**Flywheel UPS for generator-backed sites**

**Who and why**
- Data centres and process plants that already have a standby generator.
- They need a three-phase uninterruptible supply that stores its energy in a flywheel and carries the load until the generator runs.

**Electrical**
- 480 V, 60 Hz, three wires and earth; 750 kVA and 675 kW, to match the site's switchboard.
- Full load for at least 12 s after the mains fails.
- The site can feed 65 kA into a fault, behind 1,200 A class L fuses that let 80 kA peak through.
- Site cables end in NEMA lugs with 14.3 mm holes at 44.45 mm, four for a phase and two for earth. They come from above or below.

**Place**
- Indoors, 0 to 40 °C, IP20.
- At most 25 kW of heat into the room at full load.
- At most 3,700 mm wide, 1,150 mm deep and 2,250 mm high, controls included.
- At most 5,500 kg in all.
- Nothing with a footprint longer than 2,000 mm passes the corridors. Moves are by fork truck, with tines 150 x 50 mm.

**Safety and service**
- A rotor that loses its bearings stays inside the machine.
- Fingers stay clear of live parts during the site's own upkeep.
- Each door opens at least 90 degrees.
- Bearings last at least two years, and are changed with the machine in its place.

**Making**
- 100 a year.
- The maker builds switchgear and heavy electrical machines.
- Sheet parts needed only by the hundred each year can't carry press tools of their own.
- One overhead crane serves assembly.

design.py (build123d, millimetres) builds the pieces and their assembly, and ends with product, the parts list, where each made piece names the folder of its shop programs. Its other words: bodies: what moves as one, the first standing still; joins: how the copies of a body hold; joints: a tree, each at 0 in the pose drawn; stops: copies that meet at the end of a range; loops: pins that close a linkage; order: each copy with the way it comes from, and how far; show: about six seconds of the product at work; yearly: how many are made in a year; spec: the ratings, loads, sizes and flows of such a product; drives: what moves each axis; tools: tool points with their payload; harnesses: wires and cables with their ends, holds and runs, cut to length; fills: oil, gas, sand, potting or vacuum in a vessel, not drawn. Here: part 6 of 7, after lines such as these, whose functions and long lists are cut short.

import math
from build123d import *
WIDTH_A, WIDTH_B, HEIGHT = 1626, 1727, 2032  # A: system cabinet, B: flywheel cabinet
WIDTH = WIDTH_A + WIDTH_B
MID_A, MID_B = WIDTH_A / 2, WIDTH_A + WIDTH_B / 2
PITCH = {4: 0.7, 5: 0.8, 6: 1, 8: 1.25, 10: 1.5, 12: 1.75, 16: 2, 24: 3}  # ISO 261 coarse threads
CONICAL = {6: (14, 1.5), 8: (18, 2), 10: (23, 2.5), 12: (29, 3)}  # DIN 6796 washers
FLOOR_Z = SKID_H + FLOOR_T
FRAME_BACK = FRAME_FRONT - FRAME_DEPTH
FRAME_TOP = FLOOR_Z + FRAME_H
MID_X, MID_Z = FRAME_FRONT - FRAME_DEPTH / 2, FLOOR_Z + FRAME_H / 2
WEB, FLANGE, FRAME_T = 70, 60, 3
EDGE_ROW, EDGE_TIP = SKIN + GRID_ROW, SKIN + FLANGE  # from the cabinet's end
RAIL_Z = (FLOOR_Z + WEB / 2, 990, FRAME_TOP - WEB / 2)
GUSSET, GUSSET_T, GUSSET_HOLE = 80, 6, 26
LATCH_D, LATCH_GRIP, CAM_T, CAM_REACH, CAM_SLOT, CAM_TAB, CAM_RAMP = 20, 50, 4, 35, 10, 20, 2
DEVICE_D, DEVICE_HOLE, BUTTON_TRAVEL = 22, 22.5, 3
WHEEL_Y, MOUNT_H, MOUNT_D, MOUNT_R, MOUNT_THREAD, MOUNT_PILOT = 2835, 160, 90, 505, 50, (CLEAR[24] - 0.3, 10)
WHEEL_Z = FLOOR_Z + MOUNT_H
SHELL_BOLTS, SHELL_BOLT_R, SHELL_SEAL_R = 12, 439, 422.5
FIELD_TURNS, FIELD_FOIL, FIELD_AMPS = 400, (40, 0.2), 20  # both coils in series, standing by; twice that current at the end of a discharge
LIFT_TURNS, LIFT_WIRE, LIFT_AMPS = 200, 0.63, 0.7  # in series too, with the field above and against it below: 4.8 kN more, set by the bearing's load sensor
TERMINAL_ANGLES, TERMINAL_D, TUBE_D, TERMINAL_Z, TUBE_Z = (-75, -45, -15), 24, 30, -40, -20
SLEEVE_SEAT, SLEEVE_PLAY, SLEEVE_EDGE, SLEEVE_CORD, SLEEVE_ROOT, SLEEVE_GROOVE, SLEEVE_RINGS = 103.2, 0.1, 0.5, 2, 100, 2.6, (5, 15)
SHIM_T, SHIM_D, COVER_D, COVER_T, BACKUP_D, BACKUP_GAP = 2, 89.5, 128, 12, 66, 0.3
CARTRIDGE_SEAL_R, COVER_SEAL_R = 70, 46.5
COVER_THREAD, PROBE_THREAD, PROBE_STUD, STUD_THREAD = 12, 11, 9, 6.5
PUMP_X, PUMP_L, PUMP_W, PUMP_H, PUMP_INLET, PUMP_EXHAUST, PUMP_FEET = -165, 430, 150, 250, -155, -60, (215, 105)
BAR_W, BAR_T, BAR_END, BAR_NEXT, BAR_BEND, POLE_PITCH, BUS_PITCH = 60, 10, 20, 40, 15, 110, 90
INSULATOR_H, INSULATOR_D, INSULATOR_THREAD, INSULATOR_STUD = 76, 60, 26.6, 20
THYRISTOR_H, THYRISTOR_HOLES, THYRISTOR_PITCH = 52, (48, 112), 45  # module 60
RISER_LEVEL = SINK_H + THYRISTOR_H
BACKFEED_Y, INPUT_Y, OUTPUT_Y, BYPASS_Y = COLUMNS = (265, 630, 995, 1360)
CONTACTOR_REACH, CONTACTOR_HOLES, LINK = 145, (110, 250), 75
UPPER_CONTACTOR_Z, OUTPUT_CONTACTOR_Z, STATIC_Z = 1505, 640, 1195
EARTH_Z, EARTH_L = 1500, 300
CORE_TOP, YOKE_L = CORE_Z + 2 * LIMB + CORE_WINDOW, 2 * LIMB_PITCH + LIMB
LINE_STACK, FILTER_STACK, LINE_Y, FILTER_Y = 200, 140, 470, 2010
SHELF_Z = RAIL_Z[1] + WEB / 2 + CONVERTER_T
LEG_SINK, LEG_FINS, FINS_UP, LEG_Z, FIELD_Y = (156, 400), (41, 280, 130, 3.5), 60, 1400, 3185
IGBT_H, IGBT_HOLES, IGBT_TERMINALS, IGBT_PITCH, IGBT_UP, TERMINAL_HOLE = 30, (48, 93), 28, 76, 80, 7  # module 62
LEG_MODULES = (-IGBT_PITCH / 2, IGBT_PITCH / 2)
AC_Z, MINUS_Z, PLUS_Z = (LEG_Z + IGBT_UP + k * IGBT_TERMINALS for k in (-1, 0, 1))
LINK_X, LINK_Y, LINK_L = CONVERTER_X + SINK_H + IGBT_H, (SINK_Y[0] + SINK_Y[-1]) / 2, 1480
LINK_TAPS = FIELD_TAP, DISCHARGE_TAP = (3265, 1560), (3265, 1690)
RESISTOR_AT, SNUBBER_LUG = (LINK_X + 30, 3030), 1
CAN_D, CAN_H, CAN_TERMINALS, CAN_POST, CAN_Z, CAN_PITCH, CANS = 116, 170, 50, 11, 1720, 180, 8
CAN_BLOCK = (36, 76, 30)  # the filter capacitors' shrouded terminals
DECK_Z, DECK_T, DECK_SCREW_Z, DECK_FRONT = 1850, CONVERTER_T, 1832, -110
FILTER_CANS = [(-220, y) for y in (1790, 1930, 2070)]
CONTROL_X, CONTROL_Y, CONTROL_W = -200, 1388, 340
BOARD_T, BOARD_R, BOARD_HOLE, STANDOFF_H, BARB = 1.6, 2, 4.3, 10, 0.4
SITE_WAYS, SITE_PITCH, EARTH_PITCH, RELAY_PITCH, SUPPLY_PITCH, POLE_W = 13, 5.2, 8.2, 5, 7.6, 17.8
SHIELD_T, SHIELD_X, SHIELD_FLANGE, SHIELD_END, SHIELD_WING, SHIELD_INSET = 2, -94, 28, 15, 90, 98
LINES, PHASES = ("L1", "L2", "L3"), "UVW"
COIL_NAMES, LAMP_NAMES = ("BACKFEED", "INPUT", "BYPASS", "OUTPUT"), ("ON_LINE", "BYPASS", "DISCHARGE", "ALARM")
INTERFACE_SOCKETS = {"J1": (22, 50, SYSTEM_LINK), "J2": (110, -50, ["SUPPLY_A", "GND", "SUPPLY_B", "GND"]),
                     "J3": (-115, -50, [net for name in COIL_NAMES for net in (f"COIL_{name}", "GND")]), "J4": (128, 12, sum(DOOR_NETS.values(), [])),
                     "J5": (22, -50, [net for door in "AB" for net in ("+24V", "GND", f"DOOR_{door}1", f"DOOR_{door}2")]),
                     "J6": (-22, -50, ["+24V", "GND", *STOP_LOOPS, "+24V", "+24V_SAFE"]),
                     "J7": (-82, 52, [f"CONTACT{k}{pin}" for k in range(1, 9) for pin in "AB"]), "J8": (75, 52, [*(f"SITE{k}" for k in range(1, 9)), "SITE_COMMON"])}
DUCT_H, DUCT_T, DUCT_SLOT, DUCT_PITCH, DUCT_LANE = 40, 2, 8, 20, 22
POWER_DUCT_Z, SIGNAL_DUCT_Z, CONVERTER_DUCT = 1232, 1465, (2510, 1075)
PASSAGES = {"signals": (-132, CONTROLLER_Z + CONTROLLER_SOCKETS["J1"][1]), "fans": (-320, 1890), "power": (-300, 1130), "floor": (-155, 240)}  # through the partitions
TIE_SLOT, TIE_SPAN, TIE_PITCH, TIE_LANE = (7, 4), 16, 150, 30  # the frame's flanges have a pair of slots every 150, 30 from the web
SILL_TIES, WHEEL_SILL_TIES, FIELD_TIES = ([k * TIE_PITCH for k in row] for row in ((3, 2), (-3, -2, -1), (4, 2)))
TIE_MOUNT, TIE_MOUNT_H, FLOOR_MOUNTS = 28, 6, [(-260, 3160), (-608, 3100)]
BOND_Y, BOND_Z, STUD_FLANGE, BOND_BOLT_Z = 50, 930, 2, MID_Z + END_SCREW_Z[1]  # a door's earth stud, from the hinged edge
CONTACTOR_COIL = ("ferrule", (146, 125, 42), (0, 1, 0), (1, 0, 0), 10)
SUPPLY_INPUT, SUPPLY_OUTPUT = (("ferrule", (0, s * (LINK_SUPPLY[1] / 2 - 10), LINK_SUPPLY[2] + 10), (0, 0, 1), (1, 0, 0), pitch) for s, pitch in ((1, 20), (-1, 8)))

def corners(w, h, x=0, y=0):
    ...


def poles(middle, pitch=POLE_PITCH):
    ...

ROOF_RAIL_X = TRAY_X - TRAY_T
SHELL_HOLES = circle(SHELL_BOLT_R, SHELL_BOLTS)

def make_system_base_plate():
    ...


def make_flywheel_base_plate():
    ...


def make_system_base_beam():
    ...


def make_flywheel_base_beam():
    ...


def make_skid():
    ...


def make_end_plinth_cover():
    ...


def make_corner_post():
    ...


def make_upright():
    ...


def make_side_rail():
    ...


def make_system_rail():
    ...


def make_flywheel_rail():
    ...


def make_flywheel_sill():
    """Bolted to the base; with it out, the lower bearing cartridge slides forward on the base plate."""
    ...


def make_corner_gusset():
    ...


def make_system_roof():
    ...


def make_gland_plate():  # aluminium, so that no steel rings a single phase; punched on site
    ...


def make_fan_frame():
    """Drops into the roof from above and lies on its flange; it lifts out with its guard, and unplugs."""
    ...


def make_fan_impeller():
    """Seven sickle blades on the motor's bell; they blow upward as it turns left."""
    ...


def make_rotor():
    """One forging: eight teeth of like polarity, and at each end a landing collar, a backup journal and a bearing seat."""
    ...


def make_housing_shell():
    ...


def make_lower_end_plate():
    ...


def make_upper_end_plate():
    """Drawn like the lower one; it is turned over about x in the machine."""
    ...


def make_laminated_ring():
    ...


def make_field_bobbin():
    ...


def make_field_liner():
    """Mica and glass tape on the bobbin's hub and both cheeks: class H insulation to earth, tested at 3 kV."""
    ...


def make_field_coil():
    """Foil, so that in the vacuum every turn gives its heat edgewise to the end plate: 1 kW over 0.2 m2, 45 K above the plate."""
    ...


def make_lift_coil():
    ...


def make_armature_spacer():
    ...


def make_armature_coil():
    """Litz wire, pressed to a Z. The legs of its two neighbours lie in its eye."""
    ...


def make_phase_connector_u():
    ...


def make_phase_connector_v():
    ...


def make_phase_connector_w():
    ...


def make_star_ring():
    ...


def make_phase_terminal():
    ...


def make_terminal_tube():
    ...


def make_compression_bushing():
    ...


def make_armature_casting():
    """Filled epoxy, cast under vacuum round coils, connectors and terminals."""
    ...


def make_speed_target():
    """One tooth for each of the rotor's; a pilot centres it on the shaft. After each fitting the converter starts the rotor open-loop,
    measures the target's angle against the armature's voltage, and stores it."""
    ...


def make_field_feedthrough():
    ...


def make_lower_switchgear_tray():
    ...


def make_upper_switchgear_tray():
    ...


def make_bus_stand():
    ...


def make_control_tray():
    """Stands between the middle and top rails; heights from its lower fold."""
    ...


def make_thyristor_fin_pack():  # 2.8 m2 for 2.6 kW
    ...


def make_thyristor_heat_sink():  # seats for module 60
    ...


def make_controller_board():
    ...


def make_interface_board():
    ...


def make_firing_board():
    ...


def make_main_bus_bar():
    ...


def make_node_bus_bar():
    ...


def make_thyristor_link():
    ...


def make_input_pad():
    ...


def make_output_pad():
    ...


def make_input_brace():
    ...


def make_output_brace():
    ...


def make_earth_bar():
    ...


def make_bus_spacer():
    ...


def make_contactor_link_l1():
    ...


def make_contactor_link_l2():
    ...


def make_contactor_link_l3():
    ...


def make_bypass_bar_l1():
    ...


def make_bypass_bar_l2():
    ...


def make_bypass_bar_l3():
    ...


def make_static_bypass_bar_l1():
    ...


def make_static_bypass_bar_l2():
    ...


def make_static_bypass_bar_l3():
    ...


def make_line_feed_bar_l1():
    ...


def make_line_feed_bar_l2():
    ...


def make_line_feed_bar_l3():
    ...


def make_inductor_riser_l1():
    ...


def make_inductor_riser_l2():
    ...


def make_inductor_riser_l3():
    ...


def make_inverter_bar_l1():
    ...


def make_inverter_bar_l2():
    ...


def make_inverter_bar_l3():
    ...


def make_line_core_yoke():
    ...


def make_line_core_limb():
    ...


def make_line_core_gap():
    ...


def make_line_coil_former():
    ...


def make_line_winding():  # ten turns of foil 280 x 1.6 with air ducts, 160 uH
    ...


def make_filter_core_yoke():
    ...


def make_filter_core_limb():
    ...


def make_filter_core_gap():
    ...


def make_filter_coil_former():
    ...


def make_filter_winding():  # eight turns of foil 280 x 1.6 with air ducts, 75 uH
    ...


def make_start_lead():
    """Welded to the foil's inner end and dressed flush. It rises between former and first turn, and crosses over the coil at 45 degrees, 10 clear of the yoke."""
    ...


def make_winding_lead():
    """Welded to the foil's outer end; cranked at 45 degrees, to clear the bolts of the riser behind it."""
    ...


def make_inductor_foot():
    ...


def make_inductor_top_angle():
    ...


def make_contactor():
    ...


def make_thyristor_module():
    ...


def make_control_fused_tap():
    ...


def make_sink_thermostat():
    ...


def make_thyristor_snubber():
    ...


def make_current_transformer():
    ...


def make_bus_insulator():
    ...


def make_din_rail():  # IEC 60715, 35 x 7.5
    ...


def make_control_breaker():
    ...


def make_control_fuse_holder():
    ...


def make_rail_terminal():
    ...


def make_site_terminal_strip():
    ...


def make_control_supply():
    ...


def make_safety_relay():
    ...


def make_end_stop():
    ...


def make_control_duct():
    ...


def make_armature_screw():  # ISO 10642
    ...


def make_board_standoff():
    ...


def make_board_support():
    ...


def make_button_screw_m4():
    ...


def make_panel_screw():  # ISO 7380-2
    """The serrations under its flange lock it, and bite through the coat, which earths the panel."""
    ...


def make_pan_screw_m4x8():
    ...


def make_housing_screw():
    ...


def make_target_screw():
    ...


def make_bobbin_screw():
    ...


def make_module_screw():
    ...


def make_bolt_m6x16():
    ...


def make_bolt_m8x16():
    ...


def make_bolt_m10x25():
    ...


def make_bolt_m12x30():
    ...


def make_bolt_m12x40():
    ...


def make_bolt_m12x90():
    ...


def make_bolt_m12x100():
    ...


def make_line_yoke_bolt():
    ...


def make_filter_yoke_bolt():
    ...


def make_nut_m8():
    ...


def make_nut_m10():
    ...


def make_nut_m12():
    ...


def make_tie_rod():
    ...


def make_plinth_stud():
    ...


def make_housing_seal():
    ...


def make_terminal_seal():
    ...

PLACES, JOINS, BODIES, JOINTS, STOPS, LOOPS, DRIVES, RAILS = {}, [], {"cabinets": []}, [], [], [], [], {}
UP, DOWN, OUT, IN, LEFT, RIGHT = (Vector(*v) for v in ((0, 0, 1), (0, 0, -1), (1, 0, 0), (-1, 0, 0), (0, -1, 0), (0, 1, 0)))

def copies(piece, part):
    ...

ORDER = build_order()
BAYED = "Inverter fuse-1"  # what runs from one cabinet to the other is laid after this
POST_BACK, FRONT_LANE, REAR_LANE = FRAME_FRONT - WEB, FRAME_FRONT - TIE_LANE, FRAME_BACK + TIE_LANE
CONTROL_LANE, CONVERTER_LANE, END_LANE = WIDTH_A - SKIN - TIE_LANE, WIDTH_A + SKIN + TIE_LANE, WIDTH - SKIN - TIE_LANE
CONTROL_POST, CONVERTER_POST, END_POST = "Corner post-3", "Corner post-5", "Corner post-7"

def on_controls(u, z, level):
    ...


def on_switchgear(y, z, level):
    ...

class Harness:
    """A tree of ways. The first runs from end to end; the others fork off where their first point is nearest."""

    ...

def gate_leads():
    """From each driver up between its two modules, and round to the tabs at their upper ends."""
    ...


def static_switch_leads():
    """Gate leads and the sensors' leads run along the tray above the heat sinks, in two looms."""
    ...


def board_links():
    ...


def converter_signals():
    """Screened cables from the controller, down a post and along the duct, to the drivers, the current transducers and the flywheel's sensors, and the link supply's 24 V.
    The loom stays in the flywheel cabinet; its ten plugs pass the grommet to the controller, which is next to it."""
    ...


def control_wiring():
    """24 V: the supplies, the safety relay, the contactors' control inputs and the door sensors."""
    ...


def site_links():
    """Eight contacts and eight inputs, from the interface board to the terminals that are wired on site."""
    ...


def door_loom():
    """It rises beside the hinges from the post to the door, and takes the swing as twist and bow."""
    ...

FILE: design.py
def control_power():
    """480 V from fused taps on both sides of the bypass contactor, and through the rail's fuses, to the supplies, the contactors' coils and the transformer;
    230 V through breakers to the pump and the fans. What lies in the flywheel cabinet hangs on two plug pairs."""
    loom, duct, black, red = Harness("Control power", BAYED, 14, dressed=True), "Control duct-1", ("2.5 mm2 600 V", "black"), ("1.5 mm2 600 V", "red")
    back, front, lane, edge, low = -10, 7, 108, CONTROL_W / 2 + 22, SHELF_Z + 20
    shelf, roof = (Harness(name, BAYED, 14, dressed=True) for name in ("Shelf power", "Roof power"))
    feeds = [["INPUT_L2", "INPUT_L3"], ["OUTPUT_L2", "OUTPUT_L3"], ["X1", "X2"], ["X1", "X2"]]
    taps = [[loom.terminal(f"Control fused tap-{2 * k + j + 1}", [net]) for j, net in enumerate(feeds[k])] for k in (0, 1)]
    circuits = [[f"{name}_1", f"{name}_2"] for name in ("MAINS", "CRITICAL", "FANS", "PUMP")]
    guards = [f"{piece}-{k}" for piece in ("Control fuse holder", "Control breaker") for k in (1, 2)]
    inlets, outlets = ([loom.rail_terminal(guard, way, nets, POLE_W) for guard, nets in zip(guards, side)] for way, side in ((-1, feeds), (1, circuits)))
    upper_earth, lower_earth = loom.rail_terminal("Rail terminal-1", 1, ["PE"] * 4, EARTH_PITCH), loom.rail_terminal("Rail terminal-1", -1, ["PE"] * 2, EARTH_PITCH)
    supplies = [loom.rail_terminal(f"Control supply-{k + 1}", -1, [*circuits[k], "PE"], SUPPLY_PITCH) for k in (0, 1)]
    transformer, pump = shelf.terminal("Control transformer-1", [*circuits[1], "PE", *feeds[2]]), shelf.terminal("Vacuum pump-1", [*circuits[3], "PE"])
    owners = [loom if place.position.Y < WIDTH_A else roof for place in PLACES["Fan frame"]]
    fans = [owner.terminal(f"Fan frame-{k + 1}", [*circuits[2], "PE"]) for k, owner in enumerate(owners)]
    coils = [loom.terminal(f"Contactor-{k + 1}", circuits[name == "OUTPUT"], CONTACTOR_COIL) for k, name in enumerate(COIL_NAMES)]

    # Down the tray's back, round its edge, and to the devices
    def below(end):
        return on_controls(loom.mouths[end][0].Y - CONTROL_Y, low, front), end

    def lifted(tap):
        mouth, out = loom.mouths[tap]
        return mouth + out * 34 + OUT * 60, mouth + out * 34 + OUT * 5, tap

    heights = [lifted(pair[0])[0].Z for pair in taps]
    loom.lay(*lifted(taps[0][1])[::-1], on_controls(lane, heights[0], back), on_controls(lane, 1100, back), on_controls(edge, 1100, back), on_controls(edge, low, front), *below(lower_earth), bend=18)
    loom.lay(on_controls(lane, heights[1], back), *lifted(taps[1][1]), onward=True)
    for far, near in taps:
        loom.lay(lifted(near)[0] + OUT * 50, *lifted(far), onward=far in taps[0])
    for end in inlets:
        loom.lay(*below(end))
    loom.lay(on_controls(lane, 1265, back), on_controls(edge, 1265, back), on_controls(edge, POWER_DUCT_Z, DUCT_LANE), *loom.slot(duct, upper_earth), upper_earth, bend=18)
    for end in outlets + supplies:
        loom.lay(*loom.slot(duct, end), end)

    # Across to the switchgear trays, and over the 24 V loom to the contactors
    side, across, upper, lower, flat, raised = BYPASS_Y + 176, 1420, UPPER_CONTACTOR_Z + 182, OUTPUT_CONTACTOR_Z + 180, 6, CONTACTOR_COIL[1][2]
    feet = [loom.mouths[coil][0].Y for coil in coils]

    def over_loom(k, z):
        return on_switchgear(feet[k] + 100, z, flat), on_switchgear(feet[k] + 70, z, raised), on_switchgear(feet[k], z, raised), coils[k]

    loom.lay(on_controls(lane, across, back), (CONTROL_X - 70, side, across), on_switchgear(side, across, flat), on_switchgear(side, upper - 110, flat),
             on_switchgear(side, upper - 60, raised), on_switchgear(side, upper, raised), on_switchgear(feet[2] - 30, upper, raised), on_switchgear(feet[2] - 70, upper, flat),
             *over_loom(0, upper), onward=True, cover="braid")
    loom.lay(*over_loom(1, upper))
    loom.lay(*over_loom(2, upper)[2:])
    loom.lay(on_switchgear(side, across, flat), on_switchgear(side, lower, flat), *over_loom(3, lower), cover="braid")
    loom.tie("Upper switchgear tray-1", *(on_switchgear(side, z, 0) for z in (1520, 1320, 1190)), *(on_switchgear(y, upper, 0) for y in (600, 800, 1040, 1200, 1390)))
    loom.tie("Lower switchgear tray-1", on_switchgear(side, 950, 0), on_switchgear(1400, lower, 0))

    # Along the shelf
    (x, z), terminals, box = PASSAGES["power"], shelf.mouths[transformer][0], shelf.mouths[pump][0]
    shelf_plug = loom.couple(shelf, (x, WIDTH_A + 80, z), RIGHT, shelf.nets[transformer] + shelf.nets[pump])
    loom.lay(on_controls(lane, z + 30, back), (x, CONTROL_Y + lane, z), shelf_plug, bend=25, cover="braid")
    shelf.lay(shelf_plug, (x, WIDTH_A + 130, z), (x, WIDTH_A + 180, SHELF_Z + 7), (x, terminals.Y + 125, SHELF_Z + 6),
              (box.X, terminals.Y + 125, SHELF_Z + 5), (box.X, box.Y - 130, SHELF_Z + 5), (box.X, box.Y - 130, box.Z), pump, bend=25, cover="braid")
    shelf.lay((x, terminals.Y, SHELF_Z), (x, terminals.Y, terminals.Z), transformer, bend=25)
    shelf.tie("Shelf-1", *((x, y, SHELF_Z) for y in (1860, 2030, 2220)), (box.X, box.Y - 220, SHELF_Z))

    # In the top rails, from fan to fan; each has a free tail, by which its plug comes up through the roof
    (x, z), top, roof_lane, tail = PASSAGES["fans"], FRAME_TOP - WEB + FRAME_T + 4, ROOF_RAIL_X + TIE_LANE, 90
    y, near = CONTROL_Y + lane - 30, WIDTH_A + 95

    def to_fan(k):
        mouth = owners[k].mouths[fans[k]][0]
        return (REAR_LANE if k < 6 else roof_lane, mouth.Y - tail, top), (mouth.X, mouth.Y - tail, top), (mouth.X, mouth.Y, top), fans[k]

    def round_rear_post(side, fan):
        return (REAR_LANE + 85, side, top), (REAR_LANE + 85, side - 65, top), (REAR_LANE, side - 65, top), *to_fan(fan)

    roof_plug = loom.couple(roof, (x, WIDTH_A - 80, z), RIGHT, loom.nets[fans[0]])
    loom.lay(on_controls(lane, heights[0] - 110, back), (CONTROL_X - 7, y, heights[0] - 70), (CONTROL_X - 7, y, z), (x + 50, y, z), (x + 50, y, top), (x + 50, CONTROL_LANE, top),
             *round_rear_post(CONTROL_LANE, 0), bend=18, onward=True)
    loom.lay((x + 50, y, z), (x, y, z), roof_plug, bend=18)
    roof.lay(roof_plug, (x, near, z), (x - 45, near, DECK_Z + 6), (roof_lane + 80, near, DECK_Z + 6), (roof_lane + 80, near, top), (roof_lane, near, top),
             (roof_lane, END_LANE, top), *round_rear_post(END_LANE, 3), bend=18)
    for k in (1, 2, 4, 5, 6, 7, 8):
        owners[k].lay(*to_fan(k))
    for owner, rail, side, places in ((loom, "Side rail-4", CONTROL_LANE, (1, -1, -2)), (roof, "Side rail-8", END_LANE, (-1, -2))):
        owner.tie(rail, *((MID_X + k * TIE_PITCH, side, top) for k in places))
    loom.tie("Control tray-1", *(on_controls(lane, v, back) for v in (1490, 1380)), on_controls(lane - 30, 1800, back), on_controls(edge - 38, low, front))
    roof.tie("Air deck-1", *((x - u, near, DECK_Z) for u in (70, 160)))
    for owner, rail, mid, u in ((loom, RAILS["System"]["rear"], MID_A, REAR_LANE), (roof, RAILS["Flywheel"]["rear"], MID_B, REAR_LANE), (roof, RAILS["Flywheel"]["roof"], MID_B, roof_lane)):
        owner.tie(rail, *((u, mid + k * TIE_PITCH, top) for k in (4, 1, -1, -4)))

    for pair, inlet in zip(taps, inlets):
        for tap in pair:
            loom.wire(tap, inlet, black, 5)
    for one, other, size, amps in ((outlets[0], supplies[0], black, 1), (outlets[1], supplies[1], black, 1), (outlets[1], shelf_plug, black, 4.2),
                                   (outlets[0], coils[2], black, 2), (coils[2], coils[1], black, 2), (coils[1], coils[0], black, 2), (supplies[1], coils[3], black, 2),
                                   (shelf_plug, inlets[2], red, 8.3), (inlets[2], inlets[3], red, 2), (outlets[3], shelf_plug, red, 2)):
        loom.wire(one, other, size, amps)
    shelf.wire(shelf_plug, transformer, black, 4.2, [*circuits[1], "PE"])
    shelf.wire(shelf_plug, transformer, red, 8.3, feeds[2])
    shelf.wire(shelf_plug, pump, red, 2, first=len(shelf.nets[transformer]) + 1)
    for owner, source, chain in ((loom, outlets[2], fans[2::-1]), (roof, roof_plug, fans[6:] + fans[5:2:-1])):
        for k, (one, other) in enumerate(zip([source, *chain], chain)):
            owner.wire(one, other, red, round(0.7 * (len(chain) - k), 1))
    loom.wire(outlets[2], roof_plug, red, 4.2)
    for pin, load in enumerate([*supplies, fans[2], roof_plug], 1):
        loom.wire(upper_earth, load, black if load in supplies else red, 0, first=pin)
    earths = [pin for pin, net in enumerate(loom.nets[shelf_plug], 1) if net == "PE"]
    loom.wires += [["PE", f"{lower_earth}.{k + 1}", f"{shelf_plug}.{pin}", f"{(black, red)[k][0]} green-yellow", 0] for k, pin in enumerate(earths)]


def field_leads():
    """From the link's plus through the driver's 30 A fuse and sensor, both field coils and the first chopper; through its 2 A fuse to the link supply,
    and through both lift coils, the lower one reversed, to the second chopper. The wires ahead of the fuses are short-circuit proof."""
    loom, heavy, light = Harness("Field leads", "@air deck", 18, dressed=True), ("6 mm2 1000 V", "orange"), ("0.75 mm2 1000 V", "violet")
    tap, minus = loom.ring("Bolt M8x16", Vector(LINK_X, *FIELD_TAP), RIGHT, "DC+"), loom.ring("Bolt M6x16", Vector(LINK_X, FIELD_TAP[0], MINUS_Z), RIGHT, "DC-")
    main, auxiliary = (loom.plug("Field driver board-1", ref) for ref in ("J4", "J5"))
    coils = [loom.terminal("Field feedthrough-2", ["FIELD", "FIELD_MID", "AUX", "LIFT_MID"]), loom.terminal("Field feedthrough-1", ["FIELD_MID", "FIELD_END", "LIFT_END", "LIFT_MID"])]
    choppers = [loom.ring("Bolt M6x12", Vector(LINK_X, FIELD_Y + y, AC_Z), DOWN, net) for y, net in zip(LEG_MODULES, ("FIELD_END", "LIFT_END"))]
    supply = loom.terminal("Link supply-1", ["AUX", "DC-"], SUPPLY_INPUT)
    (upper, lower, inlet), post, rail, (x, y) = (loom.mouths[end][0] for end in (*coils, supply)), POST_BACK - 6, RAIL_Z[1] - WEB / 2 + FRAME_T + 5, FLOOR_MOUNTS[0]
    floor, low = FLOOR_Z + TIE_MOUNT_H + 5, FLOOR_Z + 100
    loom.lay(tap, (LINK_X + 5, END_LANE, FIELD_TAP[1]), (LINK_X + 5, END_LANE, SHELF_Z + 90), (LINK_X + 50, END_LANE - 60, SHELF_Z + 7), (post - 60, END_LANE - 60, SHELF_Z + 7),
             (post, END_LANE, SHELF_Z + 7), (post, END_LANE, low), (post, END_LANE - 55, low), (x, END_LANE - 55, low), (x, y + 45, floor), (x, lower.Y, floor), coils[1])
    loom.lay((post, END_LANE, rail), (post, END_LANE - 60, rail), (FRONT_LANE, END_LANE - 120, rail), (FRONT_LANE, upper.Y, rail), (upper.X, upper.Y, rail), coils[0])
    for end in (minus, main, auxiliary):
        loom.lay((LINK_X, END_LANE, loom.mouths[end][0].Z), end, onward=end != main)
    loom.lay((LINK_X, END_LANE, inlet.Z + 70), inlet + UP * 70, supply)
    for k, chopper in enumerate(choppers):
        corner = loom.mouths[chopper][0] + (5, 0, -26)
        loom.lay(corner + (40, 0, -20) if k else (LINK_X, END_LANE, corner.Z - 40), *[corner + OUT * 45] * (not k), corner, chopper, onward=not k)
    loom.wire(tap, main, ("6 mm2 3000 V", "black"), FIELD_AMPS)
    loom.wire(minus, supply, ("1.5 mm2 3000 V", "black"), 0.4)
    loom.wire(auxiliary, supply, light, 0.4, first=2)
    for block, middle, chopper, size, amps in ((main, "FIELD_MID", choppers[0], heavy, FIELD_AMPS), (auxiliary, "LIFT_MID", choppers[1], light, LIFT_AMPS)):
        loom.wire(block, coils[0], size, amps)
        loom.wire(*coils, size, amps, [middle])
        loom.wire(chopper, coils[1], size, amps)
    loom.tie("Shelf-1", *((u, END_LANE - 60, SHELF_Z) for u in (-400, -210)))
    loom.tie(END_POST, *((post, END_LANE, MID_Z - k * TIE_PITCH) for k in (1, 3, 5)))
    loom.tie(RAILS["Flywheel"]["middle"], *((FRONT_LANE, MID_B + v, rail) for v in FIELD_TIES))
    loom.tie("Tie mount-1", (x, y, floor))


def discharge_leads():
    """The resistor lies across the link, and takes it from 800 V to 50 V in five minutes. It must never drop out, so it has short-circuit-proof leads and no fuse."""
    loom, (x, _), (y, z), under = Harness("Discharge leads", "@air deck", 14, dressed=True), RESISTOR_AT, DISCHARGE_TAP, DECK_Z - 5
    resistor = loom.terminal("Discharge resistor-1", ["DC+", "DC-"])
    plus, minus = loom.ring("Bolt M8x16", Vector(LINK_X, y, z), UP, "DC+"), loom.ring("Bolt M6x16", Vector(LINK_X, y, DECK_Z), RIGHT, "DC-")
    mouth, lug = loom.mouths[resistor][0], loom.mouths[minus][0]
    loom.lay(resistor, mouth + RIGHT * 30, (x, mouth.Y + 60, under), (x, y, under), loom.mouths[plus][0] + (2, 0, 30), plus)
    loom.lay((x, lug.Y + 80, under), lug + (6, 80, 0), minus)
    loom.tie("Air deck-1", (x, mouth.Y + 80, under))
    for end in (plus, minus):
        loom.wire(end, resistor, ("1.5 mm2 silicone 3000 V", "white"), 0.07)


def filter_leads():
    """The three capacitors lie in star on the line side of the filter inductor, each behind a 50 A fuse on the bar."""
    size, top, amps, rise = ("16 mm2 600 V", "black"), SHELF_Z + CAN_H + CAN_POST, 35, LINK_X + 75

    def clamp(loom, k, side, net):
        return loom.terminal(f"Filter capacitor-{k + 1}", [net], ("ferrule", (side * CAN_BLOCK[0] / 2, -side * CAN_TERMINALS / 2, top - SHELF_Z), (side, 0, 0), (0, 1, 0), 1))

    for k, (line, (_, y)) in enumerate(zip(LINES, FILTER_CANS)):
        loom, y = Harness(f"Filter lead {line}", "Control transformer-1", 22, dressed=True), y + CAN_TERMINALS / 2
        ends = loom.terminal(f"Filter fused tap-{k + 1}", [line]), clamp(loom, k, -1, line)
        loom.lay(ends[0], loom.mouths[ends[0]][0] + UP * 30, (rise, y, SHELF_Z - 50), (rise, y, SHELF_Z + 4), (rise + 100, y, SHELF_Z + 4), (rise + 100, y, top), ends[1])
        loom.tie("Shelf-1", (rise + 60, y, SHELF_Z))
        loom.wire(*ends, size, amps)
    loom = Harness("Filter star", "Control transformer-1", 22, dressed=True)
    ends = [clamp(loom, k, 1, "STAR") for k in range(len(FILTER_CANS))]
    fronts = [loom.mouths[end][0] + OUT * 45 for end in ends]
    loom.lay(ends[0], fronts[0], fronts[2], ends[2])
    loom.lay(fronts[1], ends[1])
    for end in ends[1:]:
        loom.wire(ends[0], end, size, amps)


def earthing():
    """From the earth bar to both frames and the controls; from the frames to the flywheel and each door."""
    heavy, light, (x, z), foot = ("95 mm2", ""), ("6 mm2 flex", ""), PASSAGES["floor"], FLOOR_Z + GUSSET_T + 8
    loom, lane, side, level = Harness("Main earth", BAYED, 45, dressed=True), OUTPUT_Y + 185, WIDTH_A - EDGE_TIP - GUSSET_HOLE, 8
    bar = loom.ring("Bolt M12x30", on_switchgear(OUTPUT_Y + EARTH_L / 2, EARTH_Z, BAR_T), DOWN, "PE")
    gusset = loom.ring("Bolt M12x30", Vector(FRAME_BACK, side, FLOOR_Z), OUT, "PE")
    rail = loom.terminal("Rail terminal-1", ["PE"], ("ferrule", (-1.5 * EARTH_PITCH, -30, 15), (0, -1, 0), (1, 0, 0), EARTH_PITCH))
    loom.lay(bar, on_switchgear(loom.mouths[bar][0].Y, EARTH_Z - 70, BAR_T + level), on_switchgear(lane, 1330, level), on_switchgear(lane, 560, level), on_switchgear(side, 560, level),
             on_switchgear(side, foot, level), gusset)
    loom.lay(on_switchgear(lane, 1110, level), on_controls(lane - CONTROL_Y, 1110, 12), on_controls(-CONTROL_W / 2, 1060, 3),
             on_controls(loom.mouths[rail][0].Y - CONTROL_Y, 1060, 3), rail, bend=18, cover="braid")
    loom.tie("Upper switchgear tray-1", on_switchgear(lane, 1290, 0), on_switchgear(lane, 1150, 0))
    loom.tie("Lower switchgear tray-1", on_switchgear(lane, 900, 0), on_switchgear(lane, 640, 0), on_switchgear(BYPASS_Y, 560, 0), on_switchgear(side, 480, 0), on_switchgear(side, 230, 0))
    loom.tie("Control tray-1", *(on_controls(u, 1060, 0) for u in (-150, -80)))
    loom.wire(bar, gusset, heavy, 0)
    loom.wire(bar, rail, light, 0)

    loom = Harness("Baying earth", BAYED, 45)
    ends = [loom.ring("Bolt M12x30", Vector(POST_BACK, WIDTH_A, FLOOR_Z) + way * 90, way, "PE") for way in (LEFT, RIGHT)]
    turns = [mouth + out * 90 + UP * 10 for mouth, out in loom.mouths.values()]
    loom.lay(ends[0], turns[0], *((x - 8, turn.Y, z) for turn in turns), turns[1], ends[1])
    loom.wire(*ends, heavy, 0)

    loom, (x, y) = Harness("Flywheel earth", "Mount bolt-1", 45, dressed=True), SHELL_HOLES[4]
    ends = loom.ring("Bolt M12x30", Vector(FRAME_BACK, WIDTH, FLOOR_Z), OUT, "PE"), loom.ring("Housing screw", Vector(MID_X + x, WHEEL_Y + y, WHEEL_Z), RIGHT, "PE")
    loom.lay(ends[0], (MID_X + x, loom.mouths[ends[0]][0].Y, foot), loom.mouths[ends[1]][0] + (0, 75, -18), ends[1])
    loom.wire(*ends, heavy, 0)

    for body, edge, hand in (("switchgear door", 0, 1), ("control door", WIDTH_A, -1), ("converter door", WIDTH_A, 1), ("flywheel door", WIDTH, -1)):
        loom = Harness(f"Bond of the {body}", f"@{body}", 25)
        ends = (loom.ring("Bolt M6x12", Vector(POST_BACK, edge + hand * EDGE_ROW, BOND_BOLT_Z), RIGHT * hand, "PE"),
                loom.ring("Nut M6", Vector(0, edge + hand * BOND_Y, BOND_Z), DOWN, "PE"))
        loom.lay(ends[0], (-20, edge + hand * 90, BOND_BOLT_Z), ends[1])
        loom.slack[ends[0]] = 20
        loom.wire(*ends, light, 0)


for lay_out in (gate_leads, static_switch_leads, board_links, converter_signals, control_wiring, site_links, door_loom, control_power, field_leads,
                discharge_leads, filter_leads, earthing):
    lay_out()


# Materials, finishes and bought parts

def made(material, finish, *names):
    return {name: {"folder": name.lower().replace(" ", "_"), "material": material, "finish": finish} for name in names}


def bought(name, material, finish, grams, *threads):
    return {"bought": name, "material": material, "finish": finish, "grams": grams, **({"threads": list(threads)} if threads else {})}


def thread(male, d, z0, z1, x=0, y=0, pitch=None):
    return {"male": male, "d": d, "pitch": pitch or PITCH[d], "from": [x, y, z0], "to": [x, y, z1]}


def washer_bolt(d, length):
    grams = round(0.0062 * d * d * (length + 2.8 * d))
    return bought(f"hexagon bolt M{d}x{length} 8.8 with captive conical washer, DIN 6900-5", "steel", "zinc steel", grams, thread(True, d, 0, CONICAL[d][1] - length))


def capacitor(name, *terminals):
    return bought(name, "aluminium filled with film and resin", "aluminium", 2314, thread(True, 12, 0, -16), *terminals)


BLACK, TIN, EPOXY = "#1b1b1c paint", "tin", "#a5402a plastic"
LATCH = "quarter-turn latch M20, grip 50, hexagon socket 8"
FAN_UNIT = "axial fan 290 x 290 x 80 with flange, guard and socket, external-rotor motor 230 V 160 W, 1900 m3/h"
BEARING = "hybrid angular contact bearing 7012, 60 x 95 x 18, 15 deg, P4, silicon nitride balls, shielded, with vacuum grease"
KF_CLAMP = "hinged clamp for KF16 flanges, with wing nut"
BUTTON = "panel push button 22 mm, momentary, 1 NO"
STOP_BUTTON = "emergency stop button 22 mm, latching, shrouded, 2 NC"
KEY_SWITCH = "panel key switch 22 mm, 2 positions, maintained, with key"
DEVICE_THREAD = thread(True, DEVICE_D, 0, -20, pitch=1)
PIECES = {
    **made("mild steel S235", BLACK, "System base plate", "Flywheel base plate", "System base beam", "Flywheel base beam", "Skid",
           "Corner post", "Upright", "Side rail", "System rail", "Flywheel rail", "Flywheel sill", "Flywheel mount", "Corner gusset", "Hinge lug", "Stay track"),
    **made("steel DC01", BLACK, "System plinth cover", "Flywheel plinth cover", "End plinth cover", "End panel", "System rear panel", "Flywheel rear panel",
           "Partition", "System roof", "Flywheel roof", "Switchgear door", "Control door", "Converter door", "Flywheel door", "Door lip",
           "Narrow grille frame", "Wide grille frame"),
    **made("aluminium 5052-H32", "aluminium", "Gland plate"),
    **made("stainless steel 420", "stainless", "Hinge pin"),
    **made("alloy steel 42CrMo4", "zinc steel", "Door stay"),
    **made("aluminium 5052-H32", BLACK, "Switch plate"),
    **made("aluminium 6061-T6", BLACK, "Display bezel"),
    **made("aluminium 6061-T6", "aluminium", "Switch frame", "Hinge arm", "Field bobbin"),
    **made("aluminium 6063-T6", "aluminium", "Thyristor heat sink", "Converter heat sink", "Field heat sink"),
    **made("aluminium 1050-H14", "aluminium", "Thyristor fin pack", "Converter fin pack"),
    **made("PC V0", "clear", "Terminal shield", "Bus shield", "Flywheel shield", "Link shield"),
    **made("galvanised steel DX51D", "zinc steel", "Lower switchgear tray", "Upper switchgear tray", "Converter tray", "Capacitor tray", "Air deck", "Shelf",
           "Bus stand", "Control tray", "Converter guard"),
    **made("alloy steel 34CrNiMo6", "steel", "Rotor"),
    **made("structural steel S355", "#3d5f85 paint", "Housing shell", "Lower end plate", "Upper end plate"),
    **made("mild steel S235", "zinc steel", "Inductor foot", "Inductor top angle"),
    **made("alloy steel 42CrMo4", "blackened steel", "Bearing cartridge"),
    **made("steel C45", "nickel", "Bearing cover", "Sensor cover", "Speed target"),
    **made("steel C45", "steel", "Bearing shim"),
    **made("alloy steel 42CrMo4", "ground steel", "Bearing sleeve"),
    **made("bronze CuSn12", "bronze", "Retaining ring"),
    **made("electrical steel NO20", "steel", "Laminated ring"),
    **made("electrical steel M270-35A", "steel", "Line core yoke", "Line core limb", "Filter core yoke", "Filter core limb"),
    **made("copper winding", "copper", "Field coil", "Lift coil", "Armature coil", "Line winding", "Filter winding"),
    **made("insulation winding", "#d9c9a0 plastic", "Line coil former", "Filter coil former", "Field liner"),
    **made("pultruded GRP", "red plastic", "Input brace", "Output brace"),
    **made("cast epoxy", "#8a4b22 plastic", "Armature casting"),
    **made("G10 laminate", "#a9b97a plastic", "Armature spacer", "Terminal tube", "Compression bushing", "Link insulation", "Line core gap", "Filter core gap", "Phase cleat"),
    **made("copper ETP", "copper", *[f"Phase connector {phase}" for phase in PHASES], "Star ring", "Phase terminal", "Start lead", "Winding lead"),
    **made("copper ETP", TIN, "Main bus bar", "Node bus bar", "Tie bar", "Thyristor link", "Input pad", "Output pad", "Earth bar", "Bus spacer",
           *[f"{bar} {line}" for bar in ("Contactor link", "Bypass bar", "Static bypass bar", "Line feed bar", "Inductor riser", "Inverter bar") for line in LINES],
           "Utility phase bar", "Positive link plate", "Negative link plate", "Module strip", "Capacitor strip"),
    **made("copper ETP", EPOXY, *[f"{bar} {phase}" for bar in ("Flywheel phase bar", "Armature bar") for phase in PHASES]),  # within reach of who services the pump
    **made("stainless steel 304", "stainless", "Vacuum pipe"),
    **made("FR4", "green plastic", "Controller board", "Interface board", "Firing board", "Gate driver board", "Field driver board"),
    "Narrow air filter": bought("washable air filter panel 643 x 407 x 7, G2, wire mesh face", "knitted aluminium mesh", "#8c8c8c paint", 320),
    "Wide air filter": bought("washable air filter panel 683 x 407 x 7, G2, wire mesh face", "knitted aluminium mesh", "#8c8c8c paint", 340),
    "Door strip": bought("self-adhesive sealing strip 12 x 3, cellular EPDM", "foam", "black rubber", 10),
    "Latch housing": bought(LATCH, "zinc", "black paint", 70, thread(True, LATCH_D, 0, 0.1 - LATCH_GRIP, pitch=1)),
    "Latch spindle": bought(LATCH, "zinc", "black paint", 40, thread(False, 6, 0.5 - LATCH_GRIP - CAM_T, 12 - LATCH_GRIP)),
    "Latch cam": bought("cam 35 for a quarter-turn latch, square 8", "steel", "zinc steel", 20),
    "Latch nut": bought("panel nut M20 x 1", "steel", "zinc steel", 7, thread(False, LATCH_D, 0, 5, pitch=1)),
    "Door interlock sensor": bought("inductive safety sensor, flat, 8 mm range, 24 V, 2 OSSD", "PBT-GF30", "yellow plastic", 90),
    "Touch display": bought("colour touch display 10.4 inch with cover glass 282 x 190, 24 V 12 W", "glass and aluminium", "white plastic", 1500),
    "Status lamp": bought("panel indicator lamp 8 mm, LED, 24 V DC", "brass", "nickel", 6, thread(True, 8, 0, -28, pitch=0.75)),
    "Push button body": bought(BUTTON, "stainless steel 304", "stainless", 29, DEVICE_THREAD),
    "Push button cap": bought(BUTTON, "PC", "black plastic", 4),
    "Stop button body": bought(STOP_BUTTON, "aluminium", "black paint", 32, DEVICE_THREAD),
    "Stop button cap": bought(STOP_BUTTON, "stainless steel 304", "stainless", 5),
    "Key switch body": bought(KEY_SWITCH, "stainless steel 304", "stainless", 40, DEVICE_THREAD),
    "Key switch plug": bought(KEY_SWITCH, "brass", "nickel", 25),
    "Device nut": bought("panel nut M22 x 1", "brass", "nickel", 5, thread(False, DEVICE_D, 0, 3, pitch=1)),
    "Fan frame": bought(FAN_UNIT, "aluminium", "black paint", 1500),
    "Fan impeller": bought(FAN_UNIT, "steel", "black paint", 700),
    "Bearing outer ring": bought(BEARING, "bearing steel 100Cr6", "ground steel", 184),
    "Bearing inner ring": bought(BEARING, "bearing steel 100Cr6 ring, silicon nitride rolling elements, cage", "ground steel", 175),
    "Wave spring": {**bought("wave washer 89.5 x 82 x 0.8 for bearing preload, free height 3.1, 400 N at 2", "spring steel", "steel", 6), "flexible": True},
    "Speed sensor": bought("Hall encoder sensor M12 x 1, vacuum-tight, with sealing ring, 24 V", "stainless steel 304", "stainless", 60, thread(True, 12, 0, -COVER_T, pitch=1)),
    "Accelerometer": bought("vibration sensor 100 mV/g, stud M6", "stainless steel 304", "stainless", 45, thread(True, 6, 0, -5)),
    "Temperature probe": bought("screw-in temperature sensor Pt1000, M8", "stainless steel 304", "stainless", 18, thread(True, 8, 0, -PROBE_STUD)),
    "Bearing load sensor": bought("screw-in strain sensor M8 with two-wire transmitter, 4 to 20 mA", "stainless steel 304", "stainless", 45, thread(True, 8, 0, -PROBE_STUD)),
    "Field feedthrough": bought("vacuum feedthrough M20 x 1.5, four pins 1 kV 50 A, leads of 300 on the vacuum side, with sealing ring", "stainless steel 304 and ceramic", "stainless", 230, thread(True, 20, 0, -14, pitch=1.5)),
    "Vacuum stub": bought("screw-in flange KF16, M20 x 1.5, with sealing ring", "stainless steel 304", "stainless", 65, thread(True, 20, 0, -14, pitch=1.5)),
    "Weld flange": bought("vacuum weld flange KF16, 20 long", "stainless steel 304", "stainless", 28),
    "Vacuum hose": bought("corrugated stainless vacuum hose KF16 x 250", "stainless steel 304", "stainless", 110),
    "Vacuum valve": bought("in-line solenoid vacuum valve KF16, normally shut, 24 V 10 W", "aluminium", "aluminium", 450),
    "Centering ring": bought("centering ring KF16, stainless with FKM O-ring", "stainless steel 304", "black rubber", 5),
    "Flange clamp": bought(KF_CLAMP, "aluminium", "aluminium", 36),
    "Flange clamp jaw": bought(KF_CLAMP, "aluminium", "aluminium", 21),
    "Vacuum gauge": bought("vacuum gauge KF16, Pirani", "stainless steel 304", "stainless", 130),
    "Mist filter": bought("oil mist filter KF16", "aluminium", "aluminium", 250),
    "Vacuum pump": bought("rotary vane pump 6 m3/h, KF16, 230 V 250 W", "aluminium and cast iron", "grey paint", 17900, *[thread(False, 8, 0, 14, x, y) for x, y in corners(*PUMP_FEET)]),
    "Contactor": bought("contactor 3-pole 690 V 1250 A AC-1, electronic coil 250 to 500 V, control input 24 V DC", "BMC, copper and iron", "light grey plastic", 22000,
                        *[thread(False, 12, RISER_LEVEL, RISER_LEVEL - 22, x, s * CONTACTOR_REACH) for x in poles(0) for s in (-1, 1)]),
    "Thyristor module": bought("dual thyristor module 60 mm, 1600 V 820 A", "PBT-GF30 V0 on copper", "black plastic", 1450,
                               *[thread(False, 10, THYRISTOR_H, THYRISTOR_H - 16, 0, y) for y in poles(0, THYRISTOR_PITCH)]),
    "IGBT module": bought("IGBT module 62 mm, 1200 V 800 A", "PBT-GF30 V0 on copper", "light grey plastic", 340,
                          *[thread(False, 6, IGBT_H, IGBT_H - 11, 0, y) for y in poles(0, IGBT_TERMINALS)]),
    "Link capacitor": capacitor("film capacitor 1100 uF 1100 V, 116 x 170, internally fused",
                                *[thread(False, 6, CAN_H + CAN_POST, CAN_H + CAN_POST - 11, 0, s * CAN_TERMINALS / 2) for s in (-1, 1)]),
    "Filter capacitor": capacitor("AC filter capacitor 300 uF 600 V, 116 x 170, with shrouded twin clamps, overpressure disconnector and discharge resistor"),
    "Control fused tap": bought("busbar fuse holder with lug for M12, with fuse 10x38 gG 16 A 690 V 100 kA", "PA6-GF30 V0", "black plastic", 45),
    "Filter fused tap": bought("busbar fuse holder with lug for M12, with fuse 22x58 gG 50 A 690 V 100 kA", "PA6-GF30 V0", "black plastic", 180),
    "Sink thermostat": bought("thermostat 95 C, normally closed, insulated, stud M4, with leads", "brass", "nickel", 12, thread(True, 4, 0, -6)),
    "Link supply": bought("DC-DC power supply 200 to 1000 V DC to 24 V 5 A 120 W, decoupled output, potted", "aluminium and resin", "aluminium", 850),
    "Snubber capacitor": bought("IGBT snubber capacitor 1 uF 1250 V, stepped lugs for M6 at 28", "PBT V0 case with film and resin", "#2f5fa8 plastic", 70),
    "Thyristor snubber": bought("RC snubber 0.47 uF 22 ohm 690 V, potted, lugs for M10 at 45", "PBT V0 case with film and resin", "#2f5fa8 plastic", 110),
    "Discharge resistor": bought("wirewound resistor 12 kohm 200 W 1000 V in an aluminium case, with leads", "aluminium and ceramic", "aluminium", 480),
    "Inverter fuse": bought("semiconductor fuse 690 V 1250 A, square body size 3, tags at 110", "steatite and copper", "white plastic", 900),
    "Current transformer": bought("current transformer 1000/1, for bars 60 x 10 to 50 x 30, with bar clamp", "PC V0 with iron and copper", "black plastic", 553),
    "Current transducer": bought("Hall current transducer 1000 A, range 2500 A, DC to 50 kHz, 5 V, for bars 60 x 10 to 50 x 30, with bar clamp", "PC V0 with iron and copper", "black plastic", 450),
    "Stud insulator": bought("busbar insulator 76 high M12, with a stud at one end", "BMC with brass inserts", "red plastic", 365,
                             thread(True, 12, 0, -INSULATOR_STUD), thread(False, 12, INSULATOR_H, INSULATOR_H - INSULATOR_THREAD)),
    "Bus insulator": bought("busbar insulator 76 high M12", "BMC with brass inserts", "red plastic", 330,
                            thread(False, 12, 0, INSULATOR_THREAD), thread(False, 12, INSULATOR_H, INSULATOR_H - INSULATOR_THREAD)),
    "Control transformer": bought("control transformer 480 V to 230 V, 3 kVA, X2 strapped to earth", "iron and copper", "dark grey paint", 27000),
    "DIN rail": bought("DIN rail 35 x 7.5, slotted, 300 long", "steel", "zinc steel", 100),
    "Control breaker": bought("circuit breaker 2-pole C10 230 V", "PA6-GF30 V0", "light grey plastic", 250),
    "Control fuse holder": bought("fuse holder 2-pole for a 35 mm rail, with fuses 10x38 class CC, 10 A 600 V 200 kA, time lag", "PA6-GF30 V0", "white plastic", 130),
    "Site terminal strip": bought("terminal block, 13 double-deck ways of 2.5 mm2, for a 35 mm rail", "PA6 V0", "grey plastic", 210),
    "Rail terminal": bought("earth terminal block, 4 ways of 6 mm2, for a 35 mm rail", "PA6 V0", "green plastic", 70),
    "Control supply": bought("power supply 480 V to 24 V 20 A 480 W, decoupled output, for a 35 mm rail", "PA6-GF30 V0", "light grey plastic", 1039),
    "Safety relay": bought("two-channel emergency stop relay 24 V, for a 35 mm rail", "PA6-GF30 V0", "yellow plastic", 190),
    "End stop": bought("end clamp for a 35 mm rail", "PA6 V0", "grey plastic", 10),
    "Control duct": bought("slotted wiring duct 40 x 40, 280 long", "PVC", "grey plastic", 70),
    "Control duct cover": bought("wiring duct cover 40, 280 long", "PVC", "grey plastic", 30),
    "Converter duct": bought("slotted wiring duct 60 x 40, 1480 long", "PVC", "grey plastic", 450),
    "Converter duct cover": bought("wiring duct cover 60, 1480 long", "PVC", "grey plastic", 225),
    "Grommet": bought("open grommet, bore 42, for a hole of 50 in a wall of 4", "rubber EPDM", "black rubber", 9),
    "Tie mount": bought("self-adhesive cable tie mount 28 x 28", "PA6 V0", "black plastic", 2),
    **{f"Bolt M{d}x{length}": washer_bolt(d, length) for d, lengths in {6: (12, 16, 20), 8: (16, 25), 10: (25,), 12: (30, 40, 90, 100)}.items() for length in lengths},
    **{f"Nut M{d}": {"bought": f"ISO4032 M{d}"} for d in (6, 8, 10, 12)},
    "Board standoff": bought("hexagon standoff M4 x 10, male and female", "brass", "nickel", 4, thread(True, 4, 0, -6), thread(False, 4, STANDOFF_H, 2)),
    "Board support": bought("snap-lock board support 10 high, stud M4", "PA6 V0", "white plastic", 0.5, thread(True, 4, 0, -6)),
    "Plinth stud": bought("weld stud M8 x 16", "mild steel S235", "steel", 7, thread(True, 8, 0, -16)),
    "Earth stud": bought("flanged weld stud M6 x 12, coppered", "mild steel S235", "copper", 5, thread(True, 6, STUD_FLANGE, STUD_FLANGE + 12)),
    "Button screw M4": {"bought": "ISO7380 M4x12", "finish": "stainless"},
    "Panel screw": bought("button flange screw M6x12 10.9, ISO 7380-2, with serrated lock flange", "steel", "blackened steel", 4, thread(True, 6, 0, -12)),
    "Shield screw": bought("shoulder screw M6, shoulder 8 x 2, DIN 923", "stainless steel 304", "stainless", 6, thread(True, 6, -SHIELD_T, -SHIELD_T - 9)),
    "Plinth screw": {"bought": "ISO7380 M8x12", "finish": "stainless"},
    "Pan screw M4x8": {"bought": "ISO7045 M4x8"},
    "Pan screw M4x10": {"bought": "ISO7045 M4x10"},
    "Housing screw": {"bought": "ISO4762 M16x80"},
    "Target screw": {"bought": "ISO4762 M16x70"},
    "Cartridge screw": {"bought": "ISO4762 M10x35"},
    "Bobbin screw": {"bought": "ISO4762 M8x60"},
    "Cover screw": {"bought": "ISO4762 M6x20"},
    "Module screw": {"bought": "ISO4762 M6x16"},
    "Armature screw": {"bought": "ISO10642 M10x110", "material": "stainless steel 316", "finish": "stainless"},  # A4-80: not magnetic, 3 under the rotor
    "Line yoke bolt": {"bought": f"ISO4017 M12x{LINE_STACK + 40}"},
    "Filter yoke bolt": {"bought": f"ISO4017 M12x{FILTER_STACK + 40}"},
    "Mount bolt": {"bought": "ISO4017 M24x100"},
    "Tie rod": {"bought": f"ROD M10x{CORE_TOP + 15}"},
    "Door bumper": {"bought": "FOOT 10x4"},
    "Housing seal": {"bought": f"ORING {2 * SHELL_SEAL_R - 5:g}x5", "material": "rubber FKM"},
    "Cartridge seal": {"bought": f"ORING {2 * CARTRIDGE_SEAL_R - 4:g}x4", "material": "rubber FKM"},
    "Cover seal": {"bought": f"ORING {2 * COVER_SEAL_R - 3:g}x3", "material": "rubber FKM"},
    "Damping ring": {"bought": f"ORING {SLEEVE_ROOT}x{SLEEVE_CORD}", "material": "rubber FKM"},
    "Terminal seal": {"bought": f"ORING {TUBE_D}x5", "material": "rubber FKM"},
}


if __name__ == "__main__":
    assembly = Compound(children=[
        *copies("System base plate", make_system_base_plate()),  # System base plate
        *copies("System base beam", make_system_base_beam()),  # System base beam
        *copies("Skid", make_skid()),  # Skid
        *copies("End plinth cover", make_end_plinth_cover()),  # End plinth cover
        *copies("Plinth stud", make_plinth_stud()),  # Plinth stud
        *copies("Nut M8", make_nut_m8()),  # Nut M8
        *copies("Gland plate", make_gland_plate()),  # Gland plate
        *copies("Button screw M4", make_button_screw_m4()),  # Button screw M4
        *copies("Corner post", make_corner_post()),  # Corner post
        *copies("Side rail", make_side_rail()),  # Side rail
        *copies("Upright", make_upright()),  # Upright
        *copies("System rail", make_system_rail()),  # System rail
        *copies("Corner gusset", make_corner_gusset()),  # Corner gusset
        *copies("Bolt M12x30", make_bolt_m12x30()),  # Bolt M12x30
        *copies("Lower switchgear tray", make_lower_switchgear_tray()),  # Lower switchgear tray
        *copies("Panel screw", make_panel_screw()),  # Panel screw
        *copies("Upper switchgear tray", make_upper_switchgear_tray()),  # Upper switchgear tray
        *copies("Bus insulator", make_bus_insulator()),  # Bus insulator
        *copies("Main bus bar", make_main_bus_bar()),  # Main bus bar
        *copies("Node bus bar", make_node_bus_bar()),  # Node bus bar
        *copies("Contactor", make_contactor()),  # Contactor
        *copies("Bolt M8x16", make_bolt_m8x16()),  # Bolt M8x16
        *copies("Thyristor heat sink", make_thyristor_heat_sink()),  # Thyristor heat sink
        *copies("Thyristor fin pack", make_thyristor_fin_pack()),  # Thyristor fin pack
        *copies("Bolt M6x16", make_bolt_m6x16()),  # Bolt M6x16
        *copies("Thyristor module", make_thyristor_module()),  # Thyristor module
        *copies("Thyristor snubber", make_thyristor_snubber()),  # Thyristor snubber
        *copies("Module screw", make_module_screw()),  # Module screw
        *copies("Bus spacer", make_bus_spacer()),  # Bus spacer
        *copies("Contactor link L1", make_contactor_link_l1()),  # Contactor link L1
        *copies("Contactor link L2", make_contactor_link_l2()),  # Contactor link L2
        *copies("Contactor link L3", make_contactor_link_l3()),  # Contactor link L3
        *copies("Bypass bar L1", make_bypass_bar_l1()),  # Bypass bar L1
        *copies("Bypass bar L2", make_bypass_bar_l2()),  # Bypass bar L2
        *copies("Bypass bar L3", make_bypass_bar_l3()),  # Bypass bar L3
        *copies("Static bypass bar L1", make_static_bypass_bar_l1()),  # Static bypass bar L1
        *copies("Static bypass bar L2", make_static_bypass_bar_l2()),  # Static bypass bar L2
        *copies("Static bypass bar L3", make_static_bypass_bar_l3()),  # Static bypass bar L3
        *copies("Line feed bar L1", make_line_feed_bar_l1()),  # Line feed bar L1
        *copies("Line feed bar L2", make_line_feed_bar_l2()),  # Line feed bar L2
        *copies("Line feed bar L3", make_line_feed_bar_l3()),  # Line feed bar L3
        *copies("Inductor riser L1", make_inductor_riser_l1()),  # Inductor riser L1
        *copies("Inductor riser L2", make_inductor_riser_l2()),  # Inductor riser L2
        *copies("Inductor riser L3", make_inductor_riser_l3()),  # Inductor riser L3
        *copies("Thyristor link", make_thyristor_link()),  # Thyristor link
        *copies("Current transformer", make_current_transformer()),  # Current transformer
        *copies("Bolt M12x90", make_bolt_m12x90()),  # Bolt M12x90
        *copies("Bolt M10x25", make_bolt_m10x25()),  # Bolt M10x25
        *copies("Board standoff", make_board_standoff()),  # Board standoff
        *copies("Board support", make_board_support()),  # Board support
        *copies("Firing board", make_firing_board()),  # Firing board
        *copies("Pan screw M4x8", make_pan_screw_m4x8()),  # Pan screw M4x8
        *copies("Earth bar", make_earth_bar()),  # Earth bar
        *copies("Nut M12", make_nut_m12()),  # Nut M12

        *copies("Input pad", make_input_pad()),  # Input pad
        *copies("Bolt M12x40", make_bolt_m12x40()),  # Bolt M12x40
        *copies("Output pad", make_output_pad()),  # Output pad
        *copies("Input brace", make_input_brace()),  # Input brace
        *copies("Output brace", make_output_brace()),  # Output brace
        *copies("Control fused tap", make_control_fused_tap()),  # Control fused tap
        *copies("Sink thermostat", make_sink_thermostat()),  # Sink thermostat
        *copies("Bolt M12x100", make_bolt_m12x100()),  # Bolt M12x100
        *copies("Line core yoke", make_line_core_yoke()),  # Line core yoke
        *copies("Line core gap", make_line_core_gap()),  # Line core gap
        *copies("Line core limb", make_line_core_limb()),  # Line core limb
        *copies("Line coil former", make_line_coil_former()),  # Line coil former
        *copies("Line winding", make_line_winding()),  # Line winding
        *copies("Inductor foot", make_inductor_foot()),  # Inductor foot
        *copies("Inductor top angle", make_inductor_top_angle()),  # Inductor top angle
        *copies("Winding lead", make_winding_lead()),  # Winding lead
        *copies("Start lead", make_start_lead()),  # Start lead
        *copies("Line yoke bolt", make_line_yoke_bolt()),  # Line yoke bolt
        *copies("Tie rod", make_tie_rod()),  # Tie rod
        *copies("Nut M10", make_nut_m10()),  # Nut M10
        *copies("DIN rail", make_din_rail()),  # DIN rail
        *copies("Control tray", make_control_tray()),  # Control tray
        *copies("End stop", make_end_stop()),  # End stop
        *copies("Control breaker", make_control_breaker()),  # Control breaker
        *copies("Control fuse holder", make_control_fuse_holder()),  # Control fuse holder
        *copies("Rail terminal", make_rail_terminal()),  # Rail terminal
        *copies("Control supply", make_control_supply()),  # Control supply
        *copies("Safety relay", make_safety_relay()),  # Safety relay
        *copies("Site terminal strip", make_site_terminal_strip()),  # Site terminal strip
        *copies("Controller board", make_controller_board()),  # Controller board
        *copies("Interface board", make_interface_board()),  # Interface board
        *copies("Control duct", make_control_duct()),  # Control duct
        *copies("System roof", make_system_roof()),  # System roof
        *copies("Fan frame", make_fan_frame()),  # Fan frame
        *copies("Fan impeller", make_fan_impeller()),  # Fan impeller
        *copies("Flywheel base plate", make_flywheel_base_plate()),  # Flywheel base plate
        *copies("Flywheel base beam", make_flywheel_base_beam()),  # Flywheel base beam
        *copies("Flywheel rail", make_flywheel_rail()),  # Flywheel rail
        *copies("Flywheel sill", make_flywheel_sill()),  # Flywheel sill
        *copies("Bus stand", make_bus_stand()),  # Bus stand
        *copies("Inverter bar L1", make_inverter_bar_l1()),  # Inverter bar L1
        *copies("Inverter bar L2", make_inverter_bar_l2()),  # Inverter bar L2
        *copies("Inverter bar L3", make_inverter_bar_l3()),  # Inverter bar L3
        *copies("Filter core yoke", make_filter_core_yoke()),  # Filter core yoke
        *copies("Filter core gap", make_filter_core_gap()),  # Filter core gap
        *copies("Filter core limb", make_filter_core_limb()),  # Filter core limb
        *copies("Filter coil former", make_filter_coil_former()),  # Filter coil former
        *copies("Filter winding", make_filter_winding()),  # Filter winding
        *copies("Filter yoke bolt", make_filter_yoke_bolt()),  # Filter yoke bolt
        *copies("Housing shell", make_housing_shell()),  # Housing shell
        *copies("Laminated ring", make_laminated_ring()),  # Laminated ring
        *copies("Rotor", make_rotor()),  # Rotor
        *copies("Speed target", make_speed_target()),  # Speed target
        *copies("Target screw", make_target_screw()),  # Target screw
        *copies("Lower end plate", make_lower_end_plate()),  # Lower end plate
        *copies("Field bobbin", make_field_bobbin()),  # Field bobbin
        *copies("Field coil", make_field_coil()),  # Field coil
        *copies("Field liner", make_field_liner()),  # Field liner
        *copies("Lift coil", make_lift_coil()),  # Lift coil
        *copies("Bobbin screw", make_bobbin_screw()),  # Bobbin screw
        *copies("Field feedthrough", make_field_feedthrough()),  # Field feedthrough
        *copies("Terminal seal", make_terminal_seal()),  # Terminal seal
        *copies("Compression bushing", make_compression_bushing()),  # Compression bushing
        *copies("Armature spacer", make_armature_spacer()),  # Armature spacer
        *copies("Housing seal", make_housing_seal()),  # Housing seal
        *copies("Housing screw", make_housing_screw()),  # Housing screw
        *copies("Armature coil", make_armature_coil()),  # Armature coil
        *copies("Phase connector U", make_phase_connector_u()),  # Phase connector U
        *copies("Phase connector V", make_phase_connector_v()),  # Phase connector V
        *copies("Phase connector W", make_phase_connector_w()),  # Phase connector W
        *copies("Star ring", make_star_ring()),  # Star ring
        *copies("Armature casting", make_armature_casting()),  # Armature casting
        *copies("Phase terminal", make_phase_terminal()),  # Phase terminal
        *copies("Terminal tube", make_terminal_tube()),  # Terminal tube
        *copies("Armature screw", make_armature_screw()),  # Armature screw
        *copies("Upper end plate", make_upper_end_plate()),  # Upper end plate
